We keep hearing the same thing from our dealers. Councils and contractors have steep road banks and dam walls to mow, nobody should be walking on them with a machine, and in winter the same crews have to clear paths. So I want a radio-controlled tracked mower with an 800 mm cut and a snow blade that comes on and off with hand tools. We'd build 300 a year. It's a middle-priced product: cost matters, but dealers must be able to repair it with ordinary tools and parts they can order anywhere.

With the snow blade off it has to mow banks of 30 degrees, across, up and down, and stay put on them when it stops. On the level I want at least 3.5 km/h. The operator sets the cutting height from the transmitter, from about 30 to 100 mm, and may stand 100 m away. The snow blade must clear a path the machine itself fits in, and push with 1,000 N. Crews work far from a mains socket, so give me two hours' work at a stretch and then only a few minutes before it can go on. Blade tip speed has to stay within ANSI B71. Anything electric that drives the machine should be 48 V, which is what the dealers know.

It travels on a small trailer with 1.3 m between the sides, and with the snow blade on it may take up 1.8 m of the bed. Keep it under 0.8 m high, so it gets below branches and guard rails, and under 350 kg complete, because of the ramps. It lives outdoors: wet grass, mud, stones, snow and pressure washers. How you make it and who you buy from is up to you.

# The design

**What a 30 degree bank asks**

I reckon with 300 kg complete and 275 kg with the snow blade off. Up 30 degrees, 275 kg pulls back with 1,350 N, and rolling adds about 120 N. Snow asks 1,000 N plus about 150 N of rolling, so the bank sets the drives. For rough ground I double the weight of whatever hangs or lies loose.

Sideways tipping is no worry. With wheels 510 mm off centre, the mass would have to lie 510 / tan 30 = 883 mm high, above the whole machine. Straight uphill is the hard case.

**Energy without a socket**

Cutter and drives together may take 24 N m at 2,300 rpm, or 5.8 kW. Two hours of that is 11.6 kWh. A set of four 12 V, 20 Ah lead blocks holds 0.96 kWh and weighs 24.8 kg, so batteries alone would weigh about 300 kg and then need hours on a charger. A petrol engine refuels in minutes.

The engine turns the cutter directly and a 4 kW generator by belt. The generator feeds a 48 V bus with one set of blocks, which cover the peaks of two electric track drives. The tracks then steer smoothly by radio without hydraulic oil over the grass.

**The engine rides on the deck**

With the engine fixed in the frame, its drive to the cutter would have to follow the deck through 95 mm of height and 73 mm fore and aft. I bolt the 452 cc vertical-shaft engine to the deck and lift both. The cutter sits on the crankshaft and needs no bearings of its own until it gets a clutch.

Four 8 mm cranks carry the deck as a parallelogram. Two 2,000 N actuators turn the front pair, and tie rods turn the rear pair. Deck, engine and generator weigh about 83 kg. At the top the load's lever is 153 mm and the rods' is 84 mm, so each rod carries about 740 N, or 1,480 N in a jolt. A 1,500 N rating would leave only 1 kg to spare. With 2,000 N the rods can lift 112 kg, which leaves 29 kg for the cutter's clutch and a deeper deck.

**Width, from the blades outward**

Each side needs 10 mm from blade tip to deck, 3 mm of deck, 8 mm of play, a 4 mm side wall, 10 mm of gap and a 150 mm track. With 800 mm of cut that makes 1,170 mm, and the snow blade gets the same width.

**Track drives that hold on a slope**

The track has a 60 mm pitch. Twelve teeth put its cords on a radius of 114.6 mm, so the bank asks 1,470 N x 0.1146 / 2 = 84 N m a side. A 1,000 W servo motor gives 3.2 N m; through a 40:1 worm reducer that passes 70% this is 90 N m, with 180 N m at peak. Snow asks 66 N m.

The worm turns the drive through a right angle, so the motor stands upright and about 585 mm stays free between the two drives. A motor lying in line behind its reducer would leave about 240 mm for the generator, leads and hoses.

This worm can be driven back, so each motor has a 4 N m spring brake. Even without friction, 300 kg on 30 degrees asks only 2.1 N m. Downhill the motors feed the bus, and a chopper leads the surplus into a resistor under the box.

The sprockets are ductile iron and the road wheels cast iron, both sand-cast: bent sheet can't give their shape, and 600 and 2,400 a year pay for patterns. Each wheel runs on two 6204 bearings. One M10 bolt goes in from outside through the axle, so a wheel comes out without touching the deck. The end axles slide to tension the track.

**Cutter and deck**

At 2,300 rpm the tips run at 2 pi x 0.4 x 38.3 = 96 m/s, the most ANSI B71 allows, so the governor is sealed there. Two swinging blades fold back at a stone, where a rigid bar would pass the blow to the crankshaft. Each pulls 0.35 kg x 0.31 m x 241² = 6.3 kN. A hardened bush spigoted into the holder takes that, not the bolt's thread.

The deck is a 3 mm pan. Two 35 mm ribs and two 25 mm stringers close a frame round the engine. The front and rear openings sit behind slit rubber skirts.

The generator takes up to 4 / 0.87 = 4.6 kW. At 17.3 m/s that is 265 N of belt pull, carried by an eight-rib belt. Full output would leave the cutter only 1.2 of the engine's 5.8 kW, so a steep climb has to be mown slowly.

**A snow blade that floats**

The actuator pins lie in slots, so the edge follows the ground from 9 mm below to 60 mm above. If the edge catches, the tracks can push with 2 x 180 / 0.1146 = 3.1 kN. About the arm pivot that is 3.1 kN x 281 mm, which two stop pins take at 81 mm: about 5.5 kN each. They land on horns of the side walls, doubled by 8 mm S355, before the slots run out. No drag reaches the actuators.

**Frame, box and tank**

At 300 a year I stay with laser-cut and bent S235, sawn tube, jigs and powder coat; press tools wouldn't pay. Shafts, hubs and pulleys are turned from C45. The snow blade and its arms are S355, the cutter blades wear steel.

The rear box holds the batteries, drivers, control board and breaker. Its hood and cover close on foam seals, and its fans have splash-proof filters. The steel tank takes about 7.2 litres, and its floor falls to a sump for work on slopes.

Engine, generator, motors, reducers, tracks, actuators and all electrics but the control board and the wiring harnesses are bought. Leads to the deck hang in loops long enough for its travel. In the box's front, slit grommets close round the cables after these are laid. The aerial stands outside the steel box.

**Building and servicing**

The frame is welded and coated first, and the box is fitted out from above. Then come wheels and drives, the tank, the complete deck hung from below, tracks and snow blade. The drive batteries go in from the rear; their middle link is tightened last, so the 48 V string stays open until then. The snow blade comes off with two pivot bolts and two float bolts, and its actuators with four more.

**Check against the brief**

Eight changes called for below are still to be worked out: a longer track with more grip on snow, a cutter clutch in a deeper deck, a battery switch in reach from outside, stiffer deck ribs, stronger track drives, a wider snow blade that is safe at kerbs, a lower governor setting, and shielded vents. The model that follows has none of them, and all of them hold up its release.

- Cut 800 mm: met. Height 25 to 120 mm by radio: met.
- Banks of 30 degrees: across, met for static tipping; grip and the engine's lubrication to be tested, and its maker to be asked what tilt it allows. Straight up, firm ground asks 84 of 90 N m, but the 29 kg left for clutch and deck would make that 93, so the drives must be stronger; soft ground can use up any margin and draw on the peak, so grip and motor heat are to be tested. I estimate backward tipping at about 39 degrees with the snow blade off. The controller slows the climb from 15 degrees and stops it at 30, so the target sits right at that limit: not met, and the tipping angle is to be tested. Any bump would stop the climb there, so the rear wheels must move back, on a longer track, to let the stop be set higher. How far is to be worked out; turns will ask more torque. Straight down, I estimate 600 W of surplus at full speed, which is all the resistor takes without end. So the controller slows the descent too, from 15 degrees on and to half speed at 30, which leaves about 300 W: to be tested.
- Holding when stopped: met by the brakes, 2.1 of 4 N m; grip to be tested. It takes tan 30 = 0.58, and if wet grass gives less, the tracks need spikes.
- Speed: lightly loaded on the level, with the generator holding the bus at 56 V, the motors run at 3,700 rpm. 3,700 / 40 x 0.72 m is 67 m/min, or 4.0 km/h against 3.5: met by calculation.
- Snow: the 1,170 mm path is just as wide as the machine, so any tolerance or steering error makes it too narrow: not met. The blade must grow wider, within the trailer's 1,300 mm. The drives give 1,000 N, but that asks a grip of 1,000 / 2,240 = 0.45 on snow, as the floating blade rests on the ground and the push, 120 mm up, presses it down with another 1,000 x 161 / 352 = 460 N: to be tested. Handbooks give tyres on packed snow only 0.2 to 0.3, so studs or chains for the tracks are to be worked out first. Removal with hand tools: met.
- Two hours: at 350 g/kWh the engine burns 2.7 l/h at full load. About 6.5 litres can be drawn on a slope, which gives 2.4 hours: to be tested. Refuelling takes minutes: met.
- Tip speed: 96.3 of 96.5 m/s leaves the governor 4 rpm, so it isn't shown. The setting must come down by the governor's scatter and its rise without load. 48 V: met.
- Radio at 100 m: to be tested.
- Size: 1,170 of 1,300 mm wide; 1,490 mm long, or 1,580 mm with the snow blade raised, of 1,800 mm; 692 of 800 mm high over the beacons: met.
- Mass: the pieces add up to about 295 kg, under 350 kg: met.
- Weather, mud and stones: to be tested. Washing: splash-proof filters don't stop a pressure washer's jet, so the vents need shields, then a test. Ordinary tools and parts: met for bearings, belt and bolts; where dealers can order the other bought units is to be settled. Cost: not costed, which must be done before release.

Trade-offs and weak spots:

- There is no clutch. The blades turn whenever the engine runs, also in snow, and coast for an estimated 8 to 11 s. People walk where snow is cleared, so the cutter needs an electric clutch with a brake that stops it within 5 s, as on ride-on mowers, while the generator runs on. The 48 mm between engine pulley and blade holder are too few for that and the cutter's own bearing, so the deck must grow deeper. By how much is to be worked out, and the generator's room under the tank is to be checked.
- The snow blade has no trip edge and isn't made to meet a kerb at full speed. Paths have kerbs, so it needs such an edge, or a speed limit while it is fitted; which one is still open.
- The main breaker sits behind the bolted rear cover. A fire in the box leaves no time for bolts, so a switch that cuts off both the drive batteries and the starter battery must be in reach from outside. Its place and the run of its heavy cables are to be worked out.
- I estimate the deck's bounce at 41 Hz, close to the engine's 38 Hz; measure it on the first machine. Resonance could crack the deck under engine and cutter, so stiffer ribs must first bring the estimate, with the clutch's weight counted in, to 1.2 x 38 = 46 Hz or more.

design.py (build123d, millimetres) builds the pieces and their assembly, and ends with product, the parts list, where each made piece names the folder of its shop programs. Its other words: bodies: what moves as one, the first standing still; joins: how the copies of a body hold; joints: a tree, each at 0 in the pose drawn; stops: copies that meet at the end of a range; loops: pins that close a linkage; couples: gears, screws, belts and cables; order: each copy with the way it comes from, and how far; show: about six seconds of the product at work; yearly: how many are made in a year; spec: the ratings, loads, sizes and flows of such a product; drives: what moves each axis; harnesses: wires and cables with their ends, holds and runs, cut to length. Part 1 of 4:

FILE: design.py
"""Radio-controlled tracked mower, 800 mm cut, with snow blade. x across (its left is +x), y to the rear, z up."""
from math import acos, atan2, cos, degrees, dist, hypot, radians, sin, sqrt, tan

from build123d import *


SIDES = (1, -1)  # left, right
PLATE, LIGHT_PLATE, SHEET, LUG, LEVER = 4, 3, 2, 6, 8  # steel thicknesses
CLEAR = {3: 3.4, 4: 4.5, 5: 5.5, 6: 6.6, 8: 9, 10: 11, 12: 12.5}  # holes for bolts
PITCH = {3: 0.5, 4: 0.7, 5: 0.8, 6: 1, 8: 1.25, 10: 1.5, 12: 1.75}
LOOSE_M6 = 8  # where the bolts of a weldment have to meet
PIN_HOLE = 8.3  # for the actuators' M8 pins

# Frame; pairs are (y, z)
WALL_OUT = 425
WALL_IN = WALL_OUT - PLATE
WALL_LOW, NOSE_Y = 133, -490
RAIL_W, RAIL_H, RAIL_Z, RAIL_END = 30, 50, 290, 165
TUBE_WALL, TUBE_CORNER = 2, 3
RAIL_IN, RAIL_X, RAIL_TOP = WALL_IN - RAIL_W, WALL_IN - RAIL_W / 2, RAIL_Z + RAIL_H / 2
BEAM_OUT, BEAM_TOP, BEAM_LOW, BEAM_SLOT, BEAM_END = 555, 145, 77, 44, 22
WEB_IN, WEB_TAB = 465, 16  # the beam's inner web, whose tabs show in the beam's top
GUSSET_YS, GUSSET_H = (-30, 150, 330), 160  # they end on the rail and on the reducer pad
HOOP, HOOP_Y, HOOP_TOP, HOOP_KNEE, HOOP_FOOT, HOOP_LEAN = 35, 207, 660, 505, 440, 18
HOOP_X, HOOP_Z = WALL_IN - HOOP / 2, HOOP_TOP - HOOP / 2
HOOP_HALF = HOOP_X - (HOOP_Z - HOOP_KNEE) * tan(radians(HOOP_LEAN))
HOOP_LEG = (HOOP_Z - HOOP_KNEE) / cos(radians(HOOP_LEAN))
HOOP_MITRE = (90 - HOOP_LEAN) / 2
FENDER = [(-165, 360), (70, 416), (200, 504), (345, 563)]
FENDER_OUT, FENDER_ROLL = 568, 300
TOW_BOLT_X, BRACKET_BOLT, BRACKET_H = 45, 58, 46
SLEEVE_D, SLEEVE_WALL, SLEEVE_HOLE = 18, 2.5, 18.25
NOSE_SLEEVE, NOSE_HOLE, LIFT_SPACER = 14, 14.25, 10
BRIDGE_H, WALL_BRIDGE_Z, TAB_L, RING_T = 10, 300, 30, 1  # cable ties and ring terminals

# Running gear
TRACK_X, TRACK_W, TRACK_T, TREAD, HORN, CORD, LINKS = 510, 150, 14, 16, 24, 6.6, 37
WINDOW_W, WINDOW_L, TOOTH_W = 17, 34, 13  # the wheels roll on the unbroken lands beside the track's windows
WHEEL_R, WHEEL_W, WHEEL_RIM, WHEEL_HUB, WHEEL_HUB_W, WHEEL_STEP = 75, 36, 6, 64, 40, 245
AXLE_Z = TREAD + TRACK_T + WHEEL_R
AXLE_YS = [-335 + k * WHEEL_STEP for k in range(4)]
BEAM_MIDDLE, BEAM_HALF, BEAM_GAP = sum(AXLE_YS) / 4, 1.5 * WHEEL_STEP, BEAM_OUT - WEB_IN - 2 * PLATE
BEAM_PLAY, YOKE_PLAY = 0.8, 0.6  # a wheel goes in and slides freely; its bolt then draws web, cheek and yoke up to the axle
PACK_W = BEAM_GAP - BEAM_PLAY  # over a yoke, or over a middle axle and its spacer
AXLE_L, AXLE_D, AXLE_BORE, AXLE_SLIDE = PACK_W - 2 * LIGHT_PLATE - YOKE_PLAY, 25, 10.5, 30
AXLE_ROOF = BEAM_TOP - PLATE - AXLE_Z - 0.5  # yokes and axle nuts reach up to the beam's top, so that they can't turn
AXLE_NUT, AXLE_NUT_LOW, YOKE_L = (30, 10), 12, 105
BEARING_BORE, BEARING_D, BEARING_W = 20, 47, 14  # 6204
WHEEL_SEAT = BEARING_D - 0.02  # N7, as the outer ring turns
AXLE_SHORT = 1  # an axle ends inside its spacer, so that this clamps the inner rings
WHEEL_LIP, CLIP_GROOVE, CLIP_SLOT = 41, 49.5, 1.85  # DIN 472
ADJUSTER_REACH, ADJUSTER_RISE, STUD_L, ADJUSTER_LUG = 30, 17, 130, 95
SPROCKET = (270, 345)
TEETH, ROOT_R, TIP_R, SPROCKET_W, SPROCKET_HUB, SPROCKET_HUB_W = 12, 108, 121, 22, 66, 44
SHAFT_D, COLLAR_D, KEY_W, KEY_H, KEY_SEAT, KEY_TOP = 25, 32, 8, 7, 8.5, 15.8  # DIN 6885
SHAFT_TAP, SHAFT_DRILL = 24, 30  # depths
WASHER_D, WASHER_T = 50, 6

# Size 63 worm reducer and 110 mm servo motor. The worm can be driven back, so each motor has a spring brake of 4 N m; a 45 degree slope asks 1.7
REDUCER_W, REDUCER_HUB, REDUCER_HALF, REDUCER_SPIGOT, REDUCER_PCD, REDUCER_FLANGE, WORM, WORM_RATIO = 106, 112, 72, 80, 95, 16, 63, 40
REDUCER_X, REDUCER_IN = WALL_IN - PLATE - REDUCER_W / 2, WALL_IN - PLATE - REDUCER_W
MOTOR_SEAT, MOTOR_W, MOTOR_H, MOTOR_PCD, MOTOR_SPIGOT, MOTOR_SHAFT, MOTOR_FLANGE = 105, 110, 190, 130, 95, 19, 12
MOTOR_Y, MOTOR_Z = SPROCKET[0] + WORM, SPROCKET[1] + MOTOR_SEAT
SHAFT_X = REDUCER_X - REDUCER_HUB / 2 + 1
COLLAR = (REDUCER_HUB - 1, TRACK_X - SPROCKET_HUB_W / 2 - SHAFT_X)
SHAFT_L = COLLAR[1] + SPROCKET_HUB_W - 1
SHAFT_KEYS = ((55, 50), (COLLAR[1] + 21, 36))  # middle, length

# Deck and cutter
CUT_W, CUT_Z = 800, 110  # the actuators set the cut from 25 to 120 high
CUTTER_RPM = 2300  # the engine's governor is set and sealed here: the blades' tips run at 96 m/s, the most that ANSI B71 allows
DECK_Z, DECK_HALF, DECK_REAR, DECK_FRONT, DECK_BROW = 212, 413, 440, -545, 180
DECK_LOW = CUT_Z - 5  # steel reaches below the blades wherever they pass near it
DECK_MOUTH, DISCHARGE = 148, (190, 390)  # so high the whole front is open, and the rear between these x on both sides
DECK_RIM, DECK_RIM_L = 10, 400  # square bar where the blades pass the sides
SKIRT_T, SKIRT_BOLT_Z, SKIRT_STRIP, SKIRT_XS = 5, 162, 20, (-360, -180, 0, 180, 360)
SKIRT_SLIT, SKIRT_FINGER = 5, 50  # the fingers give way to grass and stop stones
SKIRT_HEM, SKIRT_ROOT = DECK_LOW - SKIRT_BOLT_Z, DECK_MOUTH - SKIRT_BOLT_Z
SKIRT_CORNERS = [(-CUT_W / 2, SKIRT_HEM),
                 *[(x - CUT_W / 2 + s * SKIRT_SLIT / 2, z) for x in range(SKIRT_FINGER, CUT_W, SKIRT_FINGER) for s, z in ((-1, SKIRT_HEM), (-1, SKIRT_ROOT), (1, SKIRT_ROOT), (1, SKIRT_HEM))],
                 (CUT_W / 2, SKIRT_HEM), (CUT_W / 2, SKIRT_STRIP / 2), (-CUT_W / 2, SKIRT_STRIP / 2)]
RIB, RIB_Y, RIB_HALF, STRINGER, STRINGER_IN = 35, 172, 370, 25, 150  # a closed frame round the engine, which rocks on it at 50 Hz and runs at 38
STRINGER_L = 2 * RIB_Y - RIB
NOSE_RIB_X, KNEE_IN = 337, 310
ENGINE_Z, ENGINE_PCD, ENGINE_HOLE = DECK_Z + PLATE, 254, 140
CRANK_D, CRANK_L, CRANK_KEY, CRANK_BOLT = 25.4, 80, 6.35, 11.11  # 1 inch shaft, 1/4 inch key, 7/16-20 UNF
CRANK_KEY_SEAT, CRANK_KEY_TOP = 9.1, 15.7
ENGINE_PULLEY, GENERATOR_PULLEY = 140, 73  # over the crests; the belt's cords run 2 mm further out, and the generator makes 4300 rpm
PULLEY_TOP, PULLEY_W, PULLEY_HUB_W, PULLEY_RIM, PULLEY_FILLET = ENGINE_Z - 14, 30, 20, 8, 2  # cupped: the rim reaches below the hub
GROOVES, GROOVE_STEP, GROOVE_ANGLE, GROOVE_DEPTH, CREST_R = 8, 3.56, 40, 3.5, 0.25  # ISO 9982, profile PK
GROOVE_FLANK = radians(GROOVE_ANGLE / 2)
CREST_APEX = CREST_R / sin(GROOVE_FLANK) - CREST_R  # so far above a crest its flanks would meet
BELT_T, BELT_BACK = 5, 3  # the ribbed belt's thickness, and how much of it stands above the crests
PULLEY_HOLE, PULLEY_HOLE_R, PULLEY_HOLES = 32, 42, 6  # they lighten the engine's pulley
BELT_Z, PULLEY_SEAT = PULLEY_TOP - PULLEY_W / 2, PULLEY_TOP - PULLEY_HUB_W
GENERATOR_Y, GENERATOR_BOLTS, GENERATOR_SHAFT, GENERATOR_FOOT, GENERATOR_SLIDE, TENSION_Y = 296, 132, 19, 18, 20, 392
GUARD_HALF, GUARD_LOW, GUARD_FRONT, GUARD_REAR = 80, PULLEY_TOP - PULLEY_W - 10, -80, 390
GUARD_BOLTS = [(s * (GUARD_HALF + 13), y) for y in (205, 350) for s in SIDES]
GENERATOR_KEY, GENERATOR_KEY_SEAT, GENERATOR_KEY_TOP, GENERATOR_KEY_Z = 6, 6, 12.3, PULLEY_TOP - PULLEY_HUB_W / 2
HOLDER_TOP, HUB_D, HUB_FLANGE, HUB_FLANGE_T, HUB_SPIGOT, HUB_SPIGOT_L, HUB_BOLT_R = 134, 46, 98, 12, 36, 5, 37
HUB_L = PULLEY_SEAT - HOLDER_TOP
KNIFE_R, KNIFE_W, KNIFE_EDGE, KNIFE_BEVEL, KNIFE_BEND = 240, 50, 75, 25, 12
WING_SPAN, WING_ROOT, WING_W, WING_ANGLE = (80, 148), 33, 24, 25  # the upturned trailing edge stands the grass up and throws the clippings
KNIFE_BUSH, KNIFE_COLLAR, KNIFE_SPIGOT, KNIFE_SPIGOT_L = 24, 38, 18, LEVER - 0.5  # each blade pulls with 6.3 kN, which the spigot takes into the holder
KNIFE_JOURNAL = KNIFE_BUSH - 0.2  # more play than the other bushes, for sap and grit
KNIFE_L = CUT_W / 2 - KNIFE_R
KNIFE_TOP = HOLDER_TOP - LEVER - 0.2
KNIFE_DROP = KNIFE_TOP - PLATE - CUT_Z

# Deck lift; crank points are measured from the crank's pivot
PIVOTS = ((-390, RAIL_Z), (120, RAIL_Z))
DECK_ARM, ELBOW, ROD_ARM, TUBE_ARM = (150, -52), (60, -50), (-22, 90), (-50, 121)
BUSH_D, BUSH_FLANGE, BUSH_COLLAR, BUSH_PLAY, BUSH_BORE, END_PLAY, KNIFE_PLAY = 18, 3, 28, 0.1, 12.2, 1.6, 0.4
BUSH_L = BUSH_FLANGE + LEVER + END_PLAY
CRANK_X = RAIL_IN - BUSH_FLANGE - (LEVER + END_PLAY) / 2
HANGER_OUT = RAIL_IN - BUSH_FLANGE - BUSH_L
LIFT_TUBE, LIFT_TUBE_WALL = 28, 2.5
BALL_W, ROD_END_L, ROD_END_GRIP = 12, 36, 13
TIE_X = CRANK_X - LEVER / 2 - 1.6 - BALL_W / 2
TIE_L = PIVOTS[1][0] - PIVOTS[0][0] - 2 * (ROD_END_L - ROD_END_GRIP)
EYE_W, FORK = 16, 17  # an actuator's eye, and the gap that takes it
FORK_OUT = FORK / 2 + PLATE
DECK_ANCHOR, DECK_CLOSED, DECK_STROKE = (-180, 350), 170, 70

# Snow blade
PLOW_PIVOT, PLOW_ANCHOR, PLOW_TILT, PLOW_ACTUATOR_X = (-435, 281), (-511, 368), 23, 200
PLOW_CLOSED, PLOW_STROKE = 155, 50
# It ploughs as drawn: the rods are right out, their pins lie free in slots, and the blade floats from 9 below the ground to 60 above it.
# An edge that catches swings the arms down on their stop pins before the slots run out, so no drag reaches the actuators.
PLOW_SLACK, PLOW_FLOAT, PLOW_DROP = 5, 17, 1.5  # the slot behind and ahead of its pin, and the degrees down to the stop
FLOAT_FORK = 21  # the whole rod passes between the slotted lugs
STOP_PIN, STOP_PIN_D, STOP_PIN_L, STOP_CRADLE, HORN_TIP = (-515, 270), 20, 32, 1.5, -530
PLOW_W, PLOW_H, PLOW_R, PLOW_CENTRE, PLOW_FLAT, PLOW_LIP = 1170, 311, 320, (-1043, 198), 28, 24
ARM_X = WALL_OUT + BUSH_FLANGE + (LEVER + END_PLAY) / 2
PLOW_TUBE = 35
PLOW_BACK = PLOW_R + PLATE
PLOW_TUBE_AT = (PLOW_CENTRE[0] + PLOW_BACK + PLOW_TUBE / 2, PLOW_CENTRE[1])

# Rear box
BOX_FRONT, BOX_REAR, BOX_TOP, BOX_RIDGE, BOX_EAVE, BOX_TAIL, BOX_LOW = 420, 690, 605, 545, 522, 320, 243
BOX_IN = BOX_FRONT + SHEET
PANEL_SLOPE = degrees(atan2(BOX_TOP - BOX_EAVE, BOX_REAR - BOX_RIDGE))
BOX_LIP = 29
SEAL_T, SEAL_GAP, SEAL_W, LEDGE_W = 3, 2, 12, 18  # foam under hood and cover, squeezed by a third
LEDGE_Z = BOX_TOP - SHEET - SEAL_GAP
HOOD_SCREWS = [(s * 225, BOX_TOP - 18) for s in SIDES]  # beside the tank
COVER_LOW, COVER_HIGH = BOX_TAIL + 3, BOX_EAVE - 3
COVER_SCREWS = [(x, z) for z in (BOX_TAIL + 17, BOX_EAVE - 17) for x in (-360, -120, 120, 360)]
STOP_X, BUTTON_XS, BUTTON_HOLE = 280, (-110, -190, -270), 22.3
VENT, FAN_W, FAN_T, FAN_PITCH, FILTER_T = (580, 422), 120, 25, 105, 8
FAN_OUT = WALL_IN - FILTER_T
SOCKET, SOCKET_SCREW = (560, 540), 21
BEACON_X, BEACON_Y, BEACON_SCREW = 370, 497, 30
# Inside the box
TRAY_Z, TRAY_END = 322, 679
CELL_L, CELL_H, CELL_W, CELL_POST = 181, 170, 77, 66  # each block lies on its side
PAD_T, PAD_GAP, PAD_CORNERS = 6, 4, [(-50, -50), (50, -50), (50, 50), (-50, 50)]  # foam, squeezed by a third
STRIP_CORNERS = [(-10, -25), (10, -25), (10, 25), (-10, 25)]  # the same foam where the blocks slide past: about 110 N draws one out
PULL_CORNERS, PULL_T, PULL_HOLE, PULL_EYE = [(-18, -100), (18, -100), (18, 45), (-18, 45)], 1, 22, (0, 24)
CELL_FACE = BOX_IN + PAD_GAP + CELL_H
TUNNEL_HALF, TUNNEL_TOP = CELL_L + PAD_GAP + SHEET, TRAY_Z + 2 * CELL_W + PAD_GAP + SHEET
BAR_BOLT_X, BAR_Z = TUNNEL_HALF + 12, TRAY_Z + CELL_W
DRIVER_X, DRIVER_Z, DRIVER_BOLTS = 262, 435, (60, 100)
UNIT_X, UNIT_LOW, UNIT_HIGH, UNIT_BOLTS = 370, 420, 545, 56  # solenoid and converter low, contactor and receiver high
FUSE_X = -130
MOTOR_GROMMETS, MOTOR_GROMMET_HOLE = [(s * 255, 554) for s in SIDES], 32  # the plugs pass the bare hole
MOTOR_CABLES = {"encoder": (5.7, (-7.5, 4)), "motor": (8.5, (1, -5)), "brake": (4.2, (6, 6))}  # across, and (x, z) in the grommet
GROMMETS = [(s * x, 339) for x in (280, 236) for s in SIDES]  # left actuators, starter, right actuators, generator
TWO_CORE, IGNITION_HOLE, IGNITION = 6.1, 12, (258, 363)
GROMMET_HOLE, AERIAL_HOLE, AERIAL = 25, 6.5, (298, 560)
SMA_D, SMA_PITCH, SMA_END, SMA_TAIL = 6.35, 0.706, 9, 12  # RP-SMA bulkhead socket, 1/4-36 UNS
RESISTOR_SIZE, RESISTOR_GAP, RESISTOR_BOLT, RESISTOR_RUN = (335, 60, 30), 12, 180, 120  # it hangs in the open air, so far along the floor
RESISTOR_CABLE, RESISTOR_HOLE, FLOOR_ENTRY, TRAY_ENTRY = 8.3, 14, (207, 102), (207, 512)
BOARD, BOARD_SIZE, BOARD_HOLES, STANDOFF = (300, 595), (160, 130), (150, 120), 10
STARTER_CELL, STARTER_SIZE, STRAP_BOLT = (-302, 552), (151, 65, 94), 52
STRAP_W, STRAP_HALF, STRAP_END = 40, STARTER_SIZE[1] / 2 + SHEET + 0.5, STRAP_BOLT + 9
BREAKER, MINUS_POST, BREAKER_BOLTS, POST_BOLTS, STUD_STEP = (-217, 654), (-338, 654), 57, 46, 22
TANK_HALF, TANK_FRONT, TANK_REAR, TANK_TOP, TANK_T, TANK_LAP = 190, 290, 408, BOX_TOP, 1.5, 3  # 7 litres up to the neck's lower end
TANK_KNEE, TANK_LOW, SUMP_HALF = 477, 385, 30  # the floor falls to a sump: on 30 degrees, any way, the tap draws all but a tenth
TANK_FOOT = 15
TANK_BOLTS = [(s * (TANK_HALF + TANK_FOOT), z) for z in (TANK_KNEE + 18, TANK_TOP - 50) for s in SIDES]
FUEL_BOSS, FUEL_TAP = 11, 40  # lengths
FILLER, OUTLET = (160, 340), (0, TANK_LOW + 11)  # (x, y) on the top, (x, z) on the front
NECK_D, NECK_H, NECK_DIP, CUP_R, CUP_H = 45, 28, 14, 48, 12
DRAIN_R, DRAIN_TAIL, DRAIN_D, DRAIN_WALL = 42, 16, 8, 1  # spills run from the cup down the box's left front, away from generator, starter and muffler
DRAIN_MOUTH, DRAIN_LEGS, DRAIN_LEAN, DRAIN_BEND = (195, BOX_FRONT - DRAIN_D / 2, 235), (45, 45), 15, 24

BASE = (Align.CENTER, Align.CENTER, Align.MIN)
HANG = (Align.CENTER, Align.CENTER, Align.MAX)


def plus(a, b):
    return (a[0] + b[0], a[1] + b[1])


def polar(r, angle, centre=(0, 0)):
    return (centre[0] + r * cos(radians(angle)), centre[1] + r * sin(radians(angle)))


def heading(a, b):
    return degrees(atan2(b[1] - a[1], b[0] - a[0]))


def lowered(point):
    """Where a point of the snow blade lies when the arms are on their stops."""
    return polar(dist(PLOW_PIVOT, point), heading(PLOW_PIVOT, point) + PLOW_DROP, PLOW_PIVOT)


PLOW_PIN, STOP_SEAT = polar(PLOW_CLOSED + PLOW_STROKE, 180 + PLOW_TILT, PLOW_ANCHOR), lowered(STOP_PIN)
HORN_TOP = STOP_SEAT[1] - STOP_PIN_D / 2 + STOP_CRADLE


def grid(w, h, centre=(0, 0)):
    return [plus(centre, (i * w / 2, j * h / 2)) for i in SIDES for j in SIDES]


def bolt_circle(d, centre=(0, 0)):
    return [polar(d / 2, 45 + 90 * k, centre) for k in range(4)]


def outline(*corners):
    """A sketch through corners (u, v), or (u, v, radius) where they are rounded."""
    points = [c[:2] for c in corners]
    turning = sum(a[0] * b[1] - a[1] * b[0] for a, b in zip(points, points[1:] + points[:1]))
    with BuildSketch() as sketch:
        Polygon(*(points if turning > 0 else points[::-1]), align=None)
        for u, v, *radius in corners:
            if radius:
                fillet(sketch.vertices().sort_by_distance((u, v, 0))[0], radius[0])
    return sketch.sketch


def folded(path, t, r):
    """The section of bent sheet: one face follows the path, the metal lies to its right, r is the inside radius."""
    ways = [heading(a, b) for a, b in zip(path, path[1:])]
    face, back = [], []
    for point, before, after in zip(path, ways[:1] + ways, ways + ways[-1:]):
        turn = (after - before + 180) % 360 - 180
        behind = polar(t / cos(radians(turn / 2)), before + turn / 2 - 90, point)
        face.append((*point, r + t * (turn < 0)) if turn else point)
        back.append((*behind, r + t * (turn > 0)) if turn else behind)
    return outline(*face, *back[::-1])


def lever(*eyes):
    """A sketch that wraps each eye (centre, radius) and the next one."""
    with BuildSketch() as sketch:
        for (a, ra), (b, rb) in zip(eyes, eyes[1:]):
            way, spread = heading(a, b), degrees(acos((ra - rb) / dist(a, b)))
            with BuildLine():
                ThreePointArc(polar(ra, way + spread, a), polar(ra, way + 180, a), polar(ra, way - spread, a))
                Line(polar(ra, way - spread, a), polar(rb, way - spread, b))
                ThreePointArc(polar(rb, way - spread, b), polar(rb, way, b), polar(rb, way + spread, b))
                Line(polar(rb, way + spread, b), polar(ra, way + spread, a))
            make_face()
    return sketch.sketch


def plate(shape, t, *holes):
    """Flat plate about its middle plane, with holes (diameter, places)."""
    with BuildPart() as part:
        with BuildSketch():
            add(shape)
            for d, places in holes:
                with Locations(*places):
                    Circle(d / 2, mode=Mode.SUBTRACT)
        extrude(amount=t / 2, both=True)
    return part.part


def turned(*corners):
    """A body of revolution about z through corners (radius, z)."""
    with BuildPart() as part:
        revolve(Plane.XZ * outline(*corners), Axis.Z)
    return part.part


def round_tube(d, bore, length):
    with BuildPart() as part:
        Cylinder(d / 2, length, align=BASE)
        Hole(bore / 2)
    return part.part


def box_tube(w, h, length, start=0, end=0):
    """Hollow section along z, w wide in x, with its ends mitred by start and end."""
    with BuildPart() as part:
        with BuildSketch(Plane.XY.offset(-w)):
            RectangleRounded(w, h, TUBE_CORNER)
            RectangleRounded(w - 2 * TUBE_WALL, h - 2 * TUBE_WALL, TUBE_CORNER - TUBE_WALL, mode=Mode.SUBTRACT)
        extrude(amount=length + 2 * w)
        a, b = w * tan(radians(start)), w * tan(radians(end))
        extrude(Plane.XZ * outline((-w, -a), (w, a), (w, length + b), (-w, length - b)), h, both=True, mode=Mode.INTERSECT)
    return part.part


def panel(x):
    """A switch's seat on the box's sloping panel."""
    return Location((x, (BOX_RIDGE + BOX_REAR) / 2, (BOX_TOP + BOX_EAVE) / 2), (-PANEL_SLOPE, 0, 0))


FLOOR_FRONT = (BOX_IN + 0.6, BOX_LOW + 1)
FLOOR_SLOPE = heading(FLOOR_FRONT, (BOX_REAR, BOX_TAIL))


def under_floor(x, run):
    """A seat under the box's sloping floor, so far from its front edge."""
    return Location((x, *polar(run, FLOOR_SLOPE, FLOOR_FRONT)), (180 + FLOOR_SLOPE, 0, 0))


# ---- Frame

def beam_cheek():
    """A side of the beam about the middle of the wheelbase: holes for the middle axles, slots for the two that tension the track."""
    with BuildSketch() as sketch:
        with Locations((0, BEAM_LOW)):
            Rectangle(2 * (BEAM_HALF + BEAM_END), BEAM_TOP - 2 * PLATE - BEAM_LOW, align=(Align.CENTER, Align.MIN))
        with Locations((0, AXLE_Z)):
            SlotOverall(2 * BEAM_HALF + 100, 2 * (AXLE_Z - BEAM_LOW))
            with GridLocations(WHEEL_STEP, 1, 2, 1):
                Circle(CLEAR[10] / 2, mode=Mode.SUBTRACT)
            with GridLocations(2 * (BEAM_HALF - 8), 1, 2, 1):
                SlotCenterToCenter(AXLE_SLIDE, CLEAR[10], mode=Mode.SUBTRACT)
    return sketch.sketch


def make_side_wall(socket):
    front, rear = AXLE_YS[0] - BEAM_END, AXLE_YS[3] + BEAM_END
    horn = [(NOSE_Y, HORN_TOP, 12), (HORN_TIP, HORN_TOP, 3), (HORN_TIP, 234, 12), (NOSE_Y, 218, 30), (PLOW_PIVOT[0] + 15, 250, 40)]  # behind the push arm
    with BuildPart() as wall:
        with BuildSketch():
            add(outline((NOSE_Y, RAIL_TOP, 3), *horn, (-295, 250, 45), (-295, BEAM_TOP + 8, 20), (front, BEAM_TOP + 8, 6), (front, WALL_LOW, 6),
                        (rear, WALL_LOW, 6), (rear, BEAM_TOP + 8, 6), (370, BEAM_TOP + 8, 25), (370, 229, 35), (BOX_REAR, BOX_TAIL, 4), (BOX_REAR, BOX_EAVE, 4),
                        (BOX_RIDGE, BOX_TOP, 4), (BOX_FRONT, BOX_TOP, 4), FENDER[3], (*FENDER[2], FENDER_ROLL), (*FENDER[1], FENDER_ROLL),
                        (*FENDER[0], 3), (FENDER[0][0], RAIL_TOP, 8)))
            with Locations(STOP_SEAT):
                Circle(STOP_PIN_D / 2, mode=Mode.SUBTRACT)
            with Locations(*PIVOTS, PLOW_PIVOT):
                Circle(CLEAR[12] / 2, mode=Mode.SUBTRACT)
            with Locations(SPROCKET):
                Circle(22, mode=Mode.SUBTRACT)
            with Locations(*bolt_circle(REDUCER_PCD, SPROCKET)):
                Circle(CLEAR[8] / 2, mode=Mode.SUBTRACT)
            with Locations(*grid(FAN_PITCH, FAN_PITCH, VENT)):
                Circle(CLEAR[4] / 2, mode=Mode.SUBTRACT)
            with Locations(VENT):
                Circle(8, mode=Mode.SUBTRACT)
            for radius, count, span in ((21, 2, 135), (36, 3, 95), (51, 4, 72)):  # the vent's rings of slots
                for k in range(count):
                    with BuildLine(mode=Mode.PRIVATE):
                        arc = CenterArc(VENT, radius, 10 + k * 360 / count, span)
                    SlotArc(arc, 7, mode=Mode.SUBTRACT)
            if socket:
                with Locations(SOCKET):
                    RectangleRounded(29, 22, 2, mode=Mode.SUBTRACT)
                    with GridLocations(2 * SOCKET_SCREW, 1, 2, 1):
                        Circle(2, mode=Mode.SUBTRACT)  # M4
        extrude(amount=PLATE / 2, both=True)
    return wall.part


def make_stop_block():
    """It doubles a wall's horn, and leads the stop pin's load into the rail."""
    rail, low, end = RAIL_TOP - RAIL_H, DECK_Z + 16, PIVOTS[0][0]
    with BuildSketch() as shape:
        add(outline((HORN_TIP, HORN_TOP, 3), (NOSE_Y - 6, HORN_TOP, 12), (NOSE_Y, rail), (end, rail), (end, rail - 13, 8),
                    (PLOW_PIVOT[0] + 12, rail - 13, 30), (NOSE_Y + 12, low, 20), (NOSE_Y - 18, low, 20), (HORN_TIP, low + 10, 8)))
        with Locations(STOP_SEAT):
            Circle(STOP_PIN_D / 2, mode=Mode.SUBTRACT)
    return plate(shape.sketch, LEVER)


def make_track_beam():
    """The left beam, about the middle of the wheelbase; turned round it is the right one."""
    with BuildPart() as beam:
        extrude(Plane.XZ * folded([(WALL_OUT, BEAM_TOP), (BEAM_OUT, BEAM_TOP), (BEAM_OUT, WALL_LOW)], PLATE, PLATE), BEAM_HALF + BEAM_END, both=True)
        extrude(Plane.YZ.offset(BEAM_OUT) * beam_cheek(), -PLATE)
        with BuildSketch(Plane.XY.offset(BEAM_TOP)):
            with Locations((TRACK_X, 0)):
                with GridLocations(1, WHEEL_STEP, 1, 2):
                    SlotOverall(165, BEAM_SLOT, rotation=90)
                with GridLocations(1, 2 * BEAM_HALF, 1, 2):
                    SlotOverall(215, BEAM_SLOT, rotation=90)
            with Locations((WEB_IN + PLATE / 2, 0)):
                with GridLocations(1, WHEEL_STEP, 1, 3):
                    Rectangle(PLATE + 0.3, WEB_TAB + 0.4)
        extrude(amount=-PLATE, mode=Mode.SUBTRACT)
    return beam.part


def make_beam_web():
    with BuildSketch() as shape:
        add(beam_cheek())
        with Locations((0, BEAM_TOP - PLATE)):
            Rectangle(2 * (BEAM_HALF + BEAM_END), PLATE, align=(Align.CENTER, Align.MAX))
            with GridLocations(WHEEL_STEP, 1, 3, 1):
                Rectangle(WEB_TAB, PLATE - 1, align=(Align.CENTER, Align.MIN))
        with Locations((0, AXLE_Z + 2)):
            with GridLocations(WHEEL_STEP, 1, 3, 1):
                SlotOverall(70, 26, mode=Mode.SUBTRACT)  # lets the mud out
    return plate(shape.sketch, PLATE)


def make_gusset():
    return plate(outline((0, 6), (6, 0), (56, 0), (56, 10), (20, GUSSET_H, 12), (0, GUSSET_H)), LUG)


def make_side_rail():
    with BuildPart() as rail:
        add(box_tube(RAIL_W, RAIL_H, RAIL_END - NOSE_Y))
        with BuildSketch(Plane.YZ):
            with Locations(*[(RAIL_Z - z, y - NOSE_Y) for y, z in (*PIVOTS, PLOW_PIVOT)]):
                Circle(SLEEVE_HOLE / 2)
        extrude(amount=RAIL_W, both=True, mode=Mode.SUBTRACT)
    return rail.part


def make_crush_sleeve():
    return round_tube(SLEEVE_D, SLEEVE_D - 2 * SLEEVE_WALL, RAIL_W)  # carries a pivot bolt's load across the rail


NOSE_BOLT_XS = [s * PLOW_ACTUATOR_X + k * BRACKET_BOLT for s in SIDES for k in SIDES] + [TOW_BOLT_X, -TOW_BOLT_X]


def make_nose_member():
    with BuildPart() as member:
        add(box_tube(RAIL_W, RAIL_H, 2 * RAIL_IN))
        with BuildSketch(Plane.YZ):
            with Locations(*[(0, RAIL_IN + x) for x in NOSE_BOLT_XS]):
                Circle(NOSE_HOLE / 2)
        extrude(amount=RAIL_W, both=True, mode=Mode.SUBTRACT)
    return member.part


def make_nose_sleeve():
    return round_tube(NOSE_SLEEVE, NOSE_SLEEVE - 2 * SLEEVE_WALL, RAIL_W)  # keeps a bolt from crushing the nose member


def make_cross_beam():
    return box_tube(HOOP, HOOP, 2 * HOOP_HALF, -HOOP_MITRE, HOOP_MITRE)


def make_cross_beam_leg():
    return box_tube(HOOP, HOOP, HOOP_LEG, -HOOP_LEAN / 2, HOOP_MITRE)


def make_cross_beam_post():
    return box_tube(HOOP, HOOP, HOOP_KNEE - HOOP_FOOT, 0, HOOP_LEAN / 2)


def make_fender(side):
    slope = heading(FENDER[0], FENDER[1])
    run = 185  # the outer edge sweeps in to the tip over this length
    with BuildPart() as fender:
        extrude(Plane.YZ.offset(WALL_OUT) * folded(FENDER, LIGHT_PLATE, FENDER_ROLL), FENDER_OUT - WALL_OUT)
        with BuildSketch(Location((0, *FENDER[0]), (slope, 0, 0))):
            with BuildLine():
                RadiusArc((FENDER_OUT, run), (WALL_OUT + 10, 0), 230)
                Polyline((WALL_OUT + 10, 0), (FENDER_OUT + 5, -5), (FENDER_OUT, run))
            make_face()
        extrude(amount=10, both=True, mode=Mode.SUBTRACT)
        if side < 0:
            mirror(about=Plane.YZ, mode=Mode.REPLACE)
    return fender.part


def make_reducer_pad():
    low, rear = BOX_LOW + 3 - SPROCKET[1], BOX_FRONT - SPROCKET[0]
    shape = outline((-95, low, 25), (rear, low), (rear, 0), (70, 85, 25), (-95, 85, 25))  # it doubles the wall as far as the box
    return plate(shape, PLATE, (REDUCER_SPIGOT + 0.4, [(0, 0)]), (CLEAR[8], bolt_circle(REDUCER_PCD)))


def make_anchor_lug():
    foot = RAIL_TOP - DECK_ANCHOR[1]
    return plate(outline((-22, foot), (14, foot), (12, 12, 11), (-11, 12, 11), (-12, -24, 5)), PLATE, (PIN_HOLE, [(0, 0)]))


def make_adjuster_lug():
    return plate(outline((-ADJUSTER_RISE, -17), (13, -17, 10), (13, 17, 10), (-ADJUSTER_RISE, 17)), LUG, (CLEAR[10], [(0, 0)]))


def make_tie_bridge():
    return plate(outline((-20, 0), (-5, 0), (-5, 5, 2), (5, 5, 2), (5, 0), (20, 0), (12, BRIDGE_H, 4), (-12, BRIDGE_H, 4)), PLATE)


def make_tie_tab():
    with BuildSketch() as shape:
        add(lever(((0, 0), 7.2), ((0, 10 - TAB_L), 10)))
        with Locations((0, 7.5 - TAB_L)):
            SlotOverall(11, 5, mode=Mode.SUBTRACT)
    return plate(shape.sketch, LIGHT_PLATE, (PIN_HOLE, [(0, 0)]))


def make_tow_eye():
    shape = outline((-60, -18, 6), (60, -18, 6), (60, 20, 6), (26, 34, 20), (26, 84, 25), (-26, 84, 25), (-26, 34, 20), (-60, 20, 6))
    return plate(shape, LEVER, (30, [(0, 58)]), (CLEAR[8], [(s * TOW_BOLT_X, 0) for s in SIDES]))


# ---- Rear box and tank

DRIVER_SCREWS = [p for s in SIDES for p in grid(*DRIVER_BOLTS, (s * DRIVER_X, DRIVER_Z))]
UNIT_SCREWS = [(s * UNIT_X + k * UNIT_BOLTS / 2, z) for z in (UNIT_LOW, UNIT_HIGH) for s in SIDES for k in SIDES] + [(FUSE_X + k * UNIT_BOLTS / 2, UNIT_HIGH) for k in SIDES]
BEACON_SCREWS = [(s * BEACON_X, BEACON_Y + k * BEACON_SCREW) for s in SIDES for k in SIDES]
TRAY_SCREWS = [plus(place, (k * dx, k * dy)) for place, dx, dy in ((STARTER_CELL, 0, STRAP_BOLT), (BREAKER, BREAKER_BOLTS, 0), (MINUS_POST, POST_BOLTS, 0)) for k in SIDES]
BOARD_SCREWS = grid(*BOARD_HOLES) + [(0, 0), (0, -BOARD_HOLES[1] / 2)]
RESISTOR_SCREWS, FLOOR_DRAINS = [(s * RESISTOR_BOLT, RESISTOR_RUN) for s in SIDES], [(s * 380, 12) for s in SIDES]
CLINCH_HOLE = 8.7
LUG_SCREWS = [COVER_SCREWS[7], COVER_SCREWS[4]]  # these two pass through the hood, and hold it down at the rear
NUT_SCREWS = [p for p in COVER_SCREWS if p not in LUG_SCREWS]
COVER_CORNERS = [(-WALL_OUT, COVER_LOW), (WALL_OUT, COVER_LOW), (WALL_OUT, COVER_HIGH), (-WALL_OUT, COVER_HIGH)]
COVER_WINDOW = [(s * (WALL_OUT - SEAL_W), z, 5) for s, z in ((-1, BOX_TAIL + BOX_LIP), (1, BOX_TAIL + BOX_LIP), (1, BOX_EAVE - BOX_LIP), (-1, BOX_EAVE - BOX_LIP))]


def make_box_front():
    with BuildPart() as front:
        extrude(Plane.YZ * folded([(BOX_FRONT, BOX_LOW), (BOX_FRONT, LEDGE_Z), (BOX_FRONT + LEDGE_W, LEDGE_Z)], SHEET, SHEET), WALL_IN, both=True)
        with BuildSketch(Plane.XZ.offset(-BOX_IN)):
            for d, places in ((CLEAR[5], DRIVER_SCREWS + UNIT_SCREWS), (CLINCH_HOLE, TANK_BOLTS + HOOD_SCREWS), (MOTOR_GROMMET_HOLE, MOTOR_GROMMETS),
                              (GROMMET_HOLE, GROMMETS), (IGNITION_HOLE, [IGNITION]), (AERIAL_HOLE, [AERIAL])):
                with Locations(*places):
                    Circle(d / 2)
        extrude(amount=SHEET, mode=Mode.SUBTRACT)
    return front.part


def under_hood(depth, start):
    """The path that lies so far under the hood's outside, from y = start to the eave."""
    ridge = (BOX_RIDGE - depth * tan(radians(PANEL_SLOPE / 2)), BOX_TOP - depth)
    return [(start, ridge[1]), ridge, polar(dist((BOX_RIDGE, BOX_TOP), (BOX_REAR, BOX_EAVE)) - 6, -PANEL_SLOPE, ridge)]


def make_hood_ledge():
    with BuildPart() as ledge:
        extrude(Plane.YZ * folded(under_hood(SHEET + SEAL_GAP, BOX_FRONT + LEDGE_W), SHEET, SHEET), LEDGE_W / 2, both=True)
    return ledge.part


def make_hood_lug():
    reach = WALL_IN - LUG_SCREWS[0][0]
    return plate(outline((-11, -11, 4), (reach, -11), (reach, 9), (-11, 9, 4)), LUG, (6, [(0, 0)]))  # tapped M6


def make_box_hood():
    """It goes on last, so that the box is fitted out from above."""
    path = [(BOX_FRONT - SHEET, BOX_TOP - BOX_LIP), (BOX_FRONT - SHEET, BOX_TOP), (BOX_RIDGE, BOX_TOP), (BOX_REAR, BOX_EAVE), (BOX_REAR, BOX_EAVE - BOX_LIP)]
    with BuildPart() as hood:
        extrude(Plane.YZ * folded(path, SHEET, SHEET), WALL_IN - 1, both=True)
        with BuildSketch(Plane.XZ.offset(-BOX_FRONT)):
            with Locations(*HOOD_SCREWS):
                Circle(LOOSE_M6 / 2)
        extrude(amount=SHEET, mode=Mode.SUBTRACT)
        with BuildSketch(Plane.XY.offset(BOX_TOP)):
            with Locations(*BEACON_SCREWS):
                Circle(CLEAR[5] / 2)
            with Locations(*[(s * BEACON_X, BEACON_Y) for s in SIDES]):
                Circle(8)
        extrude(amount=-SHEET, mode=Mode.SUBTRACT)
        with Locations(*[panel(x) for x in (STOP_X, *BUTTON_XS)]):
            Hole(BUTTON_HOLE / 2, 2 * SHEET)
        with BuildSketch(Plane.XZ.offset(-BOX_REAR)):
            for d, places in ((CLINCH_HOLE, NUT_SCREWS[4:]), (LOOSE_M6, LUG_SCREWS)):
                with Locations(*places):
                    Circle(d / 2)
        extrude(amount=SHEET, mode=Mode.SUBTRACT)
    return hood.part


def make_box_floor():
    with BuildPart() as floor:
        extrude(Plane.YZ * folded([(BOX_REAR, BOX_TAIL + BOX_LIP), (BOX_REAR, BOX_TAIL), FLOOR_FRONT], SHEET, SHEET), WALL_IN, both=True)
        with BuildSketch(Plane.XZ.offset(-BOX_REAR)):
            with Locations(*COVER_SCREWS[:4]):
                Circle(CLINCH_HOLE / 2)
        extrude(amount=SHEET, mode=Mode.SUBTRACT)
        for d, places in ((6, FLOOR_DRAINS), (CLINCH_HOLE, RESISTOR_SCREWS), (RESISTOR_HOLE, [FLOOR_ENTRY])):
            with Locations(*[under_floor(*p) for p in places]):
                Hole(d / 2, 2 * SHEET)
    return floor.part


def make_service_cover():
    return plate(outline(*[(*p, 4) for p in COVER_CORNERS]), SHEET, (LOOSE_M6, COVER_SCREWS))


def make_cover_seal():
    return plate(outline(*COVER_CORNERS) - outline(*COVER_WINDOW), SEAL_T, (LOOSE_M6, COVER_SCREWS))


def make_tray():
    with BuildSketch() as shape:  # its windows let water and air through
        add(outline((-WALL_IN, BOX_IN, 8), (WALL_IN, BOX_IN, 8), (WALL_IN, TRAY_END, 8), (-WALL_IN, TRAY_END, 8)))
        with Locations((30, CELL_FACE + 42)):
            RectangleRounded(320, 50, 15, mode=Mode.SUBTRACT)
        with Locations(BOARD):
            with GridLocations(70, 1, 2, 1):
                RectangleRounded(45, 90, 15, mode=Mode.SUBTRACT)
        with Locations(*[(s * CELL_L / 2, BOX_IN + 80) for s in SIDES]):
            RectangleRounded(130, 115, 15, mode=Mode.SUBTRACT)
        with Locations(*[(s * 350, BOX_IN + 42) for s in SIDES]):
            RectangleRounded(100, 50, 15, mode=Mode.SUBTRACT)
    return plate(shape.sketch, LIGHT_PLATE, (CLINCH_HOLE, TRAY_SCREWS), (RESISTOR_HOLE, [TRAY_ENTRY]), (3, [plus(BOARD, p) for p in BOARD_SCREWS]))  # tapped M3


def make_battery_tunnel():
    path = [(-TUNNEL_HALF, TRAY_Z), (-TUNNEL_HALF, TUNNEL_TOP), (TUNNEL_HALF, TUNNEL_TOP), (TUNNEL_HALF, TRAY_Z)]
    with BuildPart() as tunnel:
        extrude(Plane.XZ.offset(-CELL_FACE) * folded(path, SHEET, SHEET), CELL_FACE - BOX_IN)
        with BuildSketch(Plane.XY.offset(TUNNEL_TOP)):
            with Locations((0, BOX_IN + CELL_H / 2)):
                RectangleRounded(140, 120, 15)
        extrude(amount=-SHEET, mode=Mode.SUBTRACT)
    return tunnel.part


def make_battery_lug():
    return plate(Rectangle(2 * (BAR_BOLT_X - TUNNEL_HALF), 30), LUG, (6, [(0, 0)]))  # tapped M6


def make_battery_pad():
    return plate(outline(*PAD_CORNERS), PAD_T)


def make_battery_strip():
    return plate(outline(*STRIP_CORNERS), PAD_T)


def make_battery_pull():
    return plate(outline(*PULL_CORNERS), PULL_T, (PULL_HOLE, [PULL_EYE]))


def make_battery_stop():
    return plate(outline((-20, 0), (20, 0), (20, 14, 4), (-20, 14, 4)), PLATE)


def make_battery_bar():
    return plate(RectangleRounded(2 * BAR_BOLT_X + 24, 30, 5), PLATE, (LOOSE_M6, [(s * BAR_BOLT_X, 0) for s in SIDES]))


def make_battery_strap():
    half, top, end = STRAP_HALF, STARTER_SIZE[2] + SHEET, STRAP_END
    with BuildPart() as strap:
        extrude(Plane.YZ * folded([(-end, SHEET), (-half, SHEET), (-half, top), (half, top), (half, SHEET), (end, SHEET)], SHEET, SHEET), STRAP_W / 2, both=True)
        with GridLocations(1, 2 * STRAP_BOLT, 1, 2):
            Hole(CLEAR[6] / 2)
    return strap.part


def tank_section(lap, top):
    """The corners (x, z) of the tank's sides and floor."""
    half = [(TANK_HALF + lap, top), (TANK_HALF + lap, TANK_KNEE - lap), (SUMP_HALF, TANK_LOW - lap)]
    return half + [(-x, z) for x, z in half[::-1]]


def make_tank_body():
    with BuildPart() as body:
        extrude(Plane.XZ.offset(TANK_T - TANK_REAR) * folded(tank_section(0, TANK_TOP - TANK_T), TANK_T, SHEET), TANK_REAR - TANK_FRONT - 2 * TANK_T)
        fillet(body.edges().filter_by(Axis.X).group_by(Axis.Z)[-1].group_by(Axis.Y)[0], SHEET)
    return body.part


def make_tank_top():
    """Top and front."""
    with BuildPart() as top:
        extrude(Plane.YZ * folded([(TANK_FRONT, TANK_KNEE), (TANK_FRONT, TANK_TOP), (TANK_REAR + TANK_LAP, TANK_TOP)], TANK_T, SHEET), TANK_HALF + TANK_LAP, both=True)
        extrude(Plane.XZ.offset(-TANK_FRONT) * outline(*tank_section(TANK_LAP, TANK_KNEE)), -TANK_T)
        with Locations((*FILLER, TANK_TOP)):
            Hole((NECK_D + 0.3) / 2, 5)
        with Locations(Location((OUTLET[0], TANK_FRONT, OUTLET[1]), (90, 0, 0))):
            Hole(4.5, 5)
    return top.part


def make_tank_back():
    return plate(outline(*tank_section(0, TANK_TOP - TANK_T)), TANK_T)


def make_tank_foot():
    with BuildPart() as foot:  # about its bolt
        extrude(Plane.XZ * folded([(12, 0), (-TANK_FOOT, 0), (-TANK_FOOT, 60)], SHEET, SHEET), 15, both=True)
        Hole(LOOSE_M6 / 2)
    return foot.part


def drain_path():
    """Up the box's front, then leaning out for the hose."""
    with BuildLine(Plane.YZ) as path:
        Line((0, 0), (0, DRAIN_LEGS[0]))
        bend = CenterArc((-DRAIN_BEND, DRAIN_LEGS[0]), DRAIN_BEND, 0, DRAIN_LEAN)
        Line(bend @ 1, bend @ 1 + (bend % 1) * DRAIN_LEGS[1])
    return path.wire()


def make_drain_pipe():
    with BuildPart() as pipe:
        with BuildSketch():
            Circle(DRAIN_D / 2)
            Circle(DRAIN_D / 2 - DRAIN_WALL, mode=Mode.SUBTRACT)
        sweep(path=drain_path())
    return pipe.part


# ---- Running gear

def keyway(width, top):
    """A hub's keyway, toward +x."""
    return outline((0, -width / 2), (top, -width / 2), (top, width / 2), (0, width / 2))


def sprocket_casting(stock=0):
    hub, face, rim = SPROCKET_HUB / 2, SPROCKET_HUB_W / 2 + stock, SPROCKET_W / 2
    half = [(hub - 1, face), (hub, 4, 4), (ROOT_R - 22, 4, 3), (ROOT_R - 19, rim, 2), (ROOT_R - 0.4, rim, 1.5)]
    with BuildPart() as casting:
        add(turned((0, face), *half, (ROOT_R, 0), *[(r, -z, *f) for r, z, *f in half[::-1]], (0, -face)))
        for s in SIDES:
            tooth = loft([Plane.XY.offset(s * z) * outline((ROOT_R - 6, d - 15), (TIP_R - d, d - 7, 4), (TIP_R - d, 7 - d, 4), (ROOT_R - 6, 15 - d))
                          for z, d in ((0, 0), (TOOTH_W / 2, 0.3))], mode=Mode.PRIVATE)
            with PolarLocations(0, TEETH):
                add(tooth)
            bead = loft([Plane.XY.offset(s * z) * spoke_window(d) for z, d in ((2, 6), (7, 4.5))], mode=Mode.PRIVATE)  # round each window
            with PolarLocations(0, 4):
                add(bead)
        for s in SIDES:
            opening = loft([Plane.XY.offset(s * z) * spoke_window(d) for z, d in ((0, 0), (8, 0.4))], mode=Mode.PRIVATE)
            with PolarLocations(0, 4):
                add(opening, mode=Mode.SUBTRACT)
    return casting.part


def spoke_window(draft):
    with BuildSketch() as window:
        Circle(ROOT_R - 26 + draft)
        Circle(SPROCKET_HUB / 2 + 7 - draft, mode=Mode.SUBTRACT)
        with Locations((14 - draft, 14 - draft)):
            Rectangle(ROOT_R, ROOT_R, align=Align.MIN, mode=Mode.INTERSECT)
        fillet(window.vertices(), 7)
    return window.sketch

def make_sprocket():
    with BuildPart() as sprocket:
        add(sprocket_casting())
        Hole(SHAFT_D / 2)
        chamfer(sprocket.edges(Select.LAST).filter_by(GeomType.CIRCLE), 1)
        extrude(keyway(KEY_W, KEY_TOP), SPROCKET_HUB_W, both=True, mode=Mode.SUBTRACT)
    return sprocket.part


def tapped_end(d, drill, thread, depth):
    """A blind tapped hole from z = 0 upward, with the drill's point."""
    return turned((0, 0), (d / 2, 0), (d / 2, thread), (drill / 2, thread), (drill / 2, depth), (0, depth + drill / 2 * tan(radians(20))))


SHAFT_FIT, AXLE_FIT = SHAFT_D - 0.03, BEARING_BORE - 0.02  # slip fits


def make_sprocket_shaft():
    r, collar = SHAFT_FIT / 2, COLLAR_D / 2
    with BuildPart() as shaft:
        add(turned((0, 0), (r - 1, 0), (r, 1), (r, COLLAR[0], 0.8), (collar, COLLAR[0]), (collar, COLLAR[1]), (r, COLLAR[1], 0.8), (r, SHAFT_L - 1), (r - 1, SHAFT_L), (0, SHAFT_L)))
        with Locations(Location(), Location((0, 0, SHAFT_L), (180, 0, 0))):
            add(tapped_end(10, 8.5, SHAFT_TAP, SHAFT_DRILL), mode=Mode.SUBTRACT)
        with BuildSketch(Plane.YZ.offset(KEY_SEAT)):
            for middle, length in SHAFT_KEYS:
                with Locations((0, middle)):
                    SlotOverall(length + 0.2, KEY_W, rotation=90)
        extrude(amount=KEY_H, mode=Mode.SUBTRACT)
    return shaft.part


def wheel_casting(stock=0):
    hub, face, rim = WHEEL_HUB / 2, WHEEL_HUB_W / 2 + stock, WHEEL_W / 2
    half = [(hub - 0.8, face), (hub, 3.5, 4), (WHEEL_R - WHEEL_RIM - 0.6, 3, 4), (WHEEL_R - WHEEL_RIM, rim, 1.5), (WHEEL_R - 0.35, rim, 1.5)]
    return turned((0, face), *half, (WHEEL_R, 0), *[(r, -z, *f) for r, z, *f in half[::-1]], (0, -face))


def make_road_wheel():
    seat, face, groove = WHEEL_SEAT / 2, WHEEL_HUB_W / 2, BEARING_W + CLIP_SLOT
    with BuildPart() as wheel:
        add(wheel_casting())
        add(turned((0, -face), (WHEEL_LIP / 2, -face), (WHEEL_LIP / 2, -BEARING_W), (seat, -BEARING_W), (seat, BEARING_W), (CLIP_GROOVE / 2, BEARING_W),
                   (CLIP_GROOVE / 2, groove), (seat, groove), (seat, face - 0.6), (seat + 0.6, face), (0, face)), mode=Mode.SUBTRACT)
    return wheel.part


def make_axle(width):
    """For a wheel that is so wide over axle and spacer."""
    r, big, bore = AXLE_FIT / 2, AXLE_D / 2, AXLE_BORE / 2  # one bolt runs through it from outside
    shoulder, end = width / 2 - BEARING_W, width - AXLE_SHORT
    return turned((bore, 0), (big - 1, 0), (big, 1), (big, shoulder), (r, shoulder), (r, end - 1), (r - 1, end), (bore, end))


def make_axle_nut():
    half = AXLE_NUT[0] / 2
    return plate(outline((-half, -AXLE_NUT_LOW), (half, -AXLE_NUT_LOW), (half, AXLE_ROOF), (-half, AXLE_ROOF)), AXLE_NUT[1], (10, [(0, 0)]))  # tapped M10


def make_axle_yoke():
    """About an end axle. It slides in the beam, and keeps the axle square while the adjuster pushes its outer end."""
    half = PACK_W / 2
    with BuildPart() as yoke:
        extrude(Plane.XZ * folded([(-half, -16), (-half, AXLE_ROOF), (half, AXLE_ROOF), (half, -16)], LIGHT_PLATE, LIGHT_PLATE), YOKE_L, both=True)
        extrude(Plane.YZ * outline((-16, -16, 14), (14, -16, 14), (45, 15, 10), (YOKE_L, 15, 3), (YOKE_L, AXLE_ROOF), (-16, AXLE_ROOF)), half, both=True, mode=Mode.INTERSECT)
        with BuildSketch(Plane.XY.offset(AXLE_ROOF)):
            RectangleRounded(BEAM_SLOT, 2 * WHEEL_R, 5)
        extrude(amount=-LIGHT_PLATE, mode=Mode.SUBTRACT)
        Cylinder(CLEAR[10] / 2, BEAM_GAP, rotation=(0, 90, 0), mode=Mode.SUBTRACT)
    return yoke.part


def make_axle_spacer(width):
    return round_tube(AXLE_D, AXLE_D - 2 * TUBE_WALL, width / 2 - BEARING_W)


def make_adjuster_plate():
    with BuildPart() as adjuster:
        extrude(Plane.XZ * folded([(ADJUSTER_REACH, ADJUSTER_RISE + 11), (ADJUSTER_REACH, 0), (-18, 0)], PLATE, PLATE), 18, both=True)
        Hole(CLEAR[10] / 2)
    return adjuster.part


def threaded_rod(d, length):
    with BuildPart() as rod:
        Cylinder(d / 2, length, align=BASE)
        chamfer(rod.edges().filter_by(GeomType.CIRCLE), 0.5)
    return rod.part


def make_adjuster_stud():
    return threaded_rod(10, STUD_L)


# ---- Deck and cutter

def make_deck_shell():
    """One sheet, folded to a pan; its corner seams and bend reliefs are welded shut."""
    relief, inner = 2 * LIGHT_PLATE + 1, DECK_HALF - LIGHT_PLATE
    front, rear, eave = NOSE_Y + 3, DECK_REAR - relief, DECK_Z - relief
    along = [(DECK_FRONT, DECK_MOUTH), (DECK_FRONT, DECK_BROW), (NOSE_Y, DECK_Z), (DECK_REAR, DECK_Z), (DECK_REAR, DECK_LOW)]
    slope = heading(along[1], along[2])
    brow = polar(-relief / sin(radians(slope)), slope, along[2])
    across = [(-DECK_HALF, DECK_LOW), (-DECK_HALF, DECK_Z), (DECK_HALF, DECK_Z), (DECK_HALF, DECK_LOW)]
    with BuildPart() as deck:
        extrude(Plane.YZ * folded(along, LIGHT_PLATE, LIGHT_PLATE), inner - 0.5, both=True)
        for s in SIDES:
            notch = outline(polar(5, slope - 90, brow), (front, eave), (DECK_REAR, eave), along[3], (brow[0], DECK_Z), brow)
            extrude(Plane.YZ.offset(s * DECK_HALF) * notch, -s * relief, mode=Mode.SUBTRACT)
            extrude(Plane.YZ.offset(s * inner) * outline((DECK_FRONT + 30, DECK_LOW, 20), *along[:2], brow, (DECK_REAR, eave), along[4]), s * LIGHT_PLATE)
        extrude(Plane.XZ.offset(-rear) * folded(across, LIGHT_PLATE, LIGHT_PLATE), rear - front)
        with BuildSketch(Plane.XY.offset(DECK_Z)):
            Circle(ENGINE_HOLE / 2)
            with Locations(*bolt_circle(ENGINE_PCD)):
                Circle(CLEAR[10] / 2)
            with Locations((0, GENERATOR_Y)):
                SlotCenterToCenter(GENERATOR_SLIDE, 44, rotation=90)
            with Locations(*grid(GENERATOR_BOLTS, GENERATOR_BOLTS, (0, GENERATOR_Y))):
                SlotCenterToCenter(GENERATOR_SLIDE, CLEAR[8], rotation=90)
            with Locations(*GUARD_BOLTS):
                Circle(CLINCH_HOLE / 2)
        extrude(amount=-LIGHT_PLATE, mode=Mode.SUBTRACT)
        for s in SIDES:
            near, far = (s * x for x in DISCHARGE)
            extrude(Plane.XZ.offset(-DECK_REAR) * outline((near, DECK_LOW), (near, DECK_MOUTH, 10), (far, DECK_MOUTH, 10), (far, DECK_LOW)), LIGHT_PLATE, mode=Mode.SUBTRACT)
        with Locations(*[Location((x, 0, SKIRT_BOLT_Z), (90, 0, 0)) for x in SKIRT_XS]):
            Hole(CLEAR[6] / 2)
    return deck.part


def make_engine_doubler():
    return plate(RectangleRounded(2 * STRINGER_IN, STRINGER_L, 8), PLATE, (ENGINE_HOLE, [(0, 0)]), (CLEAR[10], bolt_circle(ENGINE_PCD)))


def make_deck_rib():
    return box_tube(RIB, RIB, 2 * RIB_HALF)


def make_deck_stringer():
    return box_tube(STRINGER, STRINGER, STRINGER_L)


def make_deck_knee():
    side, top = DECK_HALF - LIGHT_PLATE, DECK_Z - LIGHT_PLATE  # it braces a side from under a rib's end or a hanger
    return plate(outline((side, DECK_LOW), (side, top - 6), (side - 6, top), (KNEE_IN, top), (KNEE_IN, top - 10), (side - 35, top - 35, 40), (side - 10, DECK_LOW)), PLATE)


def make_deck_rim():
    with BuildPart() as rim:
        Box(DECK_RIM, DECK_RIM, DECK_RIM_L, align=BASE)
    return rim.part


def make_nose_rib():
    brow = polar(55, heading((NOSE_Y, DECK_Z), (DECK_FRONT, DECK_BROW)), (NOSE_Y, DECK_Z))
    end = -390
    return plate(outline(brow, (NOSE_Y, DECK_Z), (end, DECK_Z), (end - 10, DECK_Z + 20, 6), (NOSE_Y - 6, DECK_Z + 20, 40), (brow[0] - 5, brow[1] + 12, 4)), PLATE)


def make_deck_hanger():
    foot = DECK_Z - RAIL_Z - DECK_ARM[1]
    return plate(outline((-40, foot), (40, foot), (12, 16, 14), (-12, 16, 14)), LUG, (CLEAR[12], [(0, 0)]))


def make_tension_lug():
    return plate(outline((-20, -10), (20, -10), (20, 12, 6), (-20, 12, 6)), LUG, (CLEAR[8], [(0, 0)]))


def make_belt_guard():
    top, brim, relief = DECK_Z - LIGHT_PLATE - SHEET, GUARD_HALF + 23, 2 * SHEET + 2
    across = [(brim, top), (GUARD_HALF, top), (GUARD_HALF, GUARD_LOW), (-GUARD_HALF, GUARD_LOW), (-GUARD_HALF, top), (-brim, top)]
    along = [(GUARD_REAR, top), (GUARD_REAR, GUARD_LOW), (GUARD_FRONT, GUARD_LOW), (GUARD_FRONT, top)]
    with BuildPart() as guard:  # keeps the grass off the belt
        rear = Plane.XZ.offset(relief - GUARD_REAR)
        extrude(rear * folded(across, SHEET, SHEET), 200)
        extrude(rear * folded([(x, min(z, top - 2 * SHEET)) for x, z in across[1:-1]], SHEET, SHEET), GUARD_REAR - GUARD_FRONT - 2 * relief)
        extrude(Plane.YZ * folded(along, SHEET, SHEET), GUARD_HALF - relief, both=True)
        with BuildSketch(Plane.XY.offset(GUARD_LOW)):
            Circle(HUB_D / 2 + 4)
            with Locations((0, GENERATOR_Y)):
                SlotCenterToCenter(GENERATOR_SLIDE, 30, rotation=90)
        extrude(amount=SHEET, mode=Mode.SUBTRACT)
        with Locations(*GUARD_BOLTS):
            Hole(CLEAR[6] / 2)
    return guard.part


def make_skirt():
    return plate(outline(*SKIRT_CORNERS), SKIRT_T, (CLEAR[6], [(x, 0) for x in SKIRT_XS]))


def make_skirt_strip():
    return plate(RectangleRounded(CUT_W, SKIRT_STRIP, 3), LIGHT_PLATE, (CLEAR[6], [(x, 0) for x in SKIRT_XS]))


def groove_width(depth):
    return GROOVE_STEP - 2 * (CREST_APEX + depth) * tan(GROOVE_FLANK)


def vees(r, depth, *crest):
    """The corners (radius, z) of the row of grooves or ribs, from the lowest one's floor up to the highest one's."""
    corners, half = [], groove_width(depth) / 2
    for k in range(GROOVES):
        z = (k - (GROOVES - 1) / 2) * GROOVE_STEP
        corners += [(r - depth, z - half), (r - depth, z + half), (r + CREST_APEX, z + GROOVE_STEP / 2, *crest)]
    return corners[:-1]
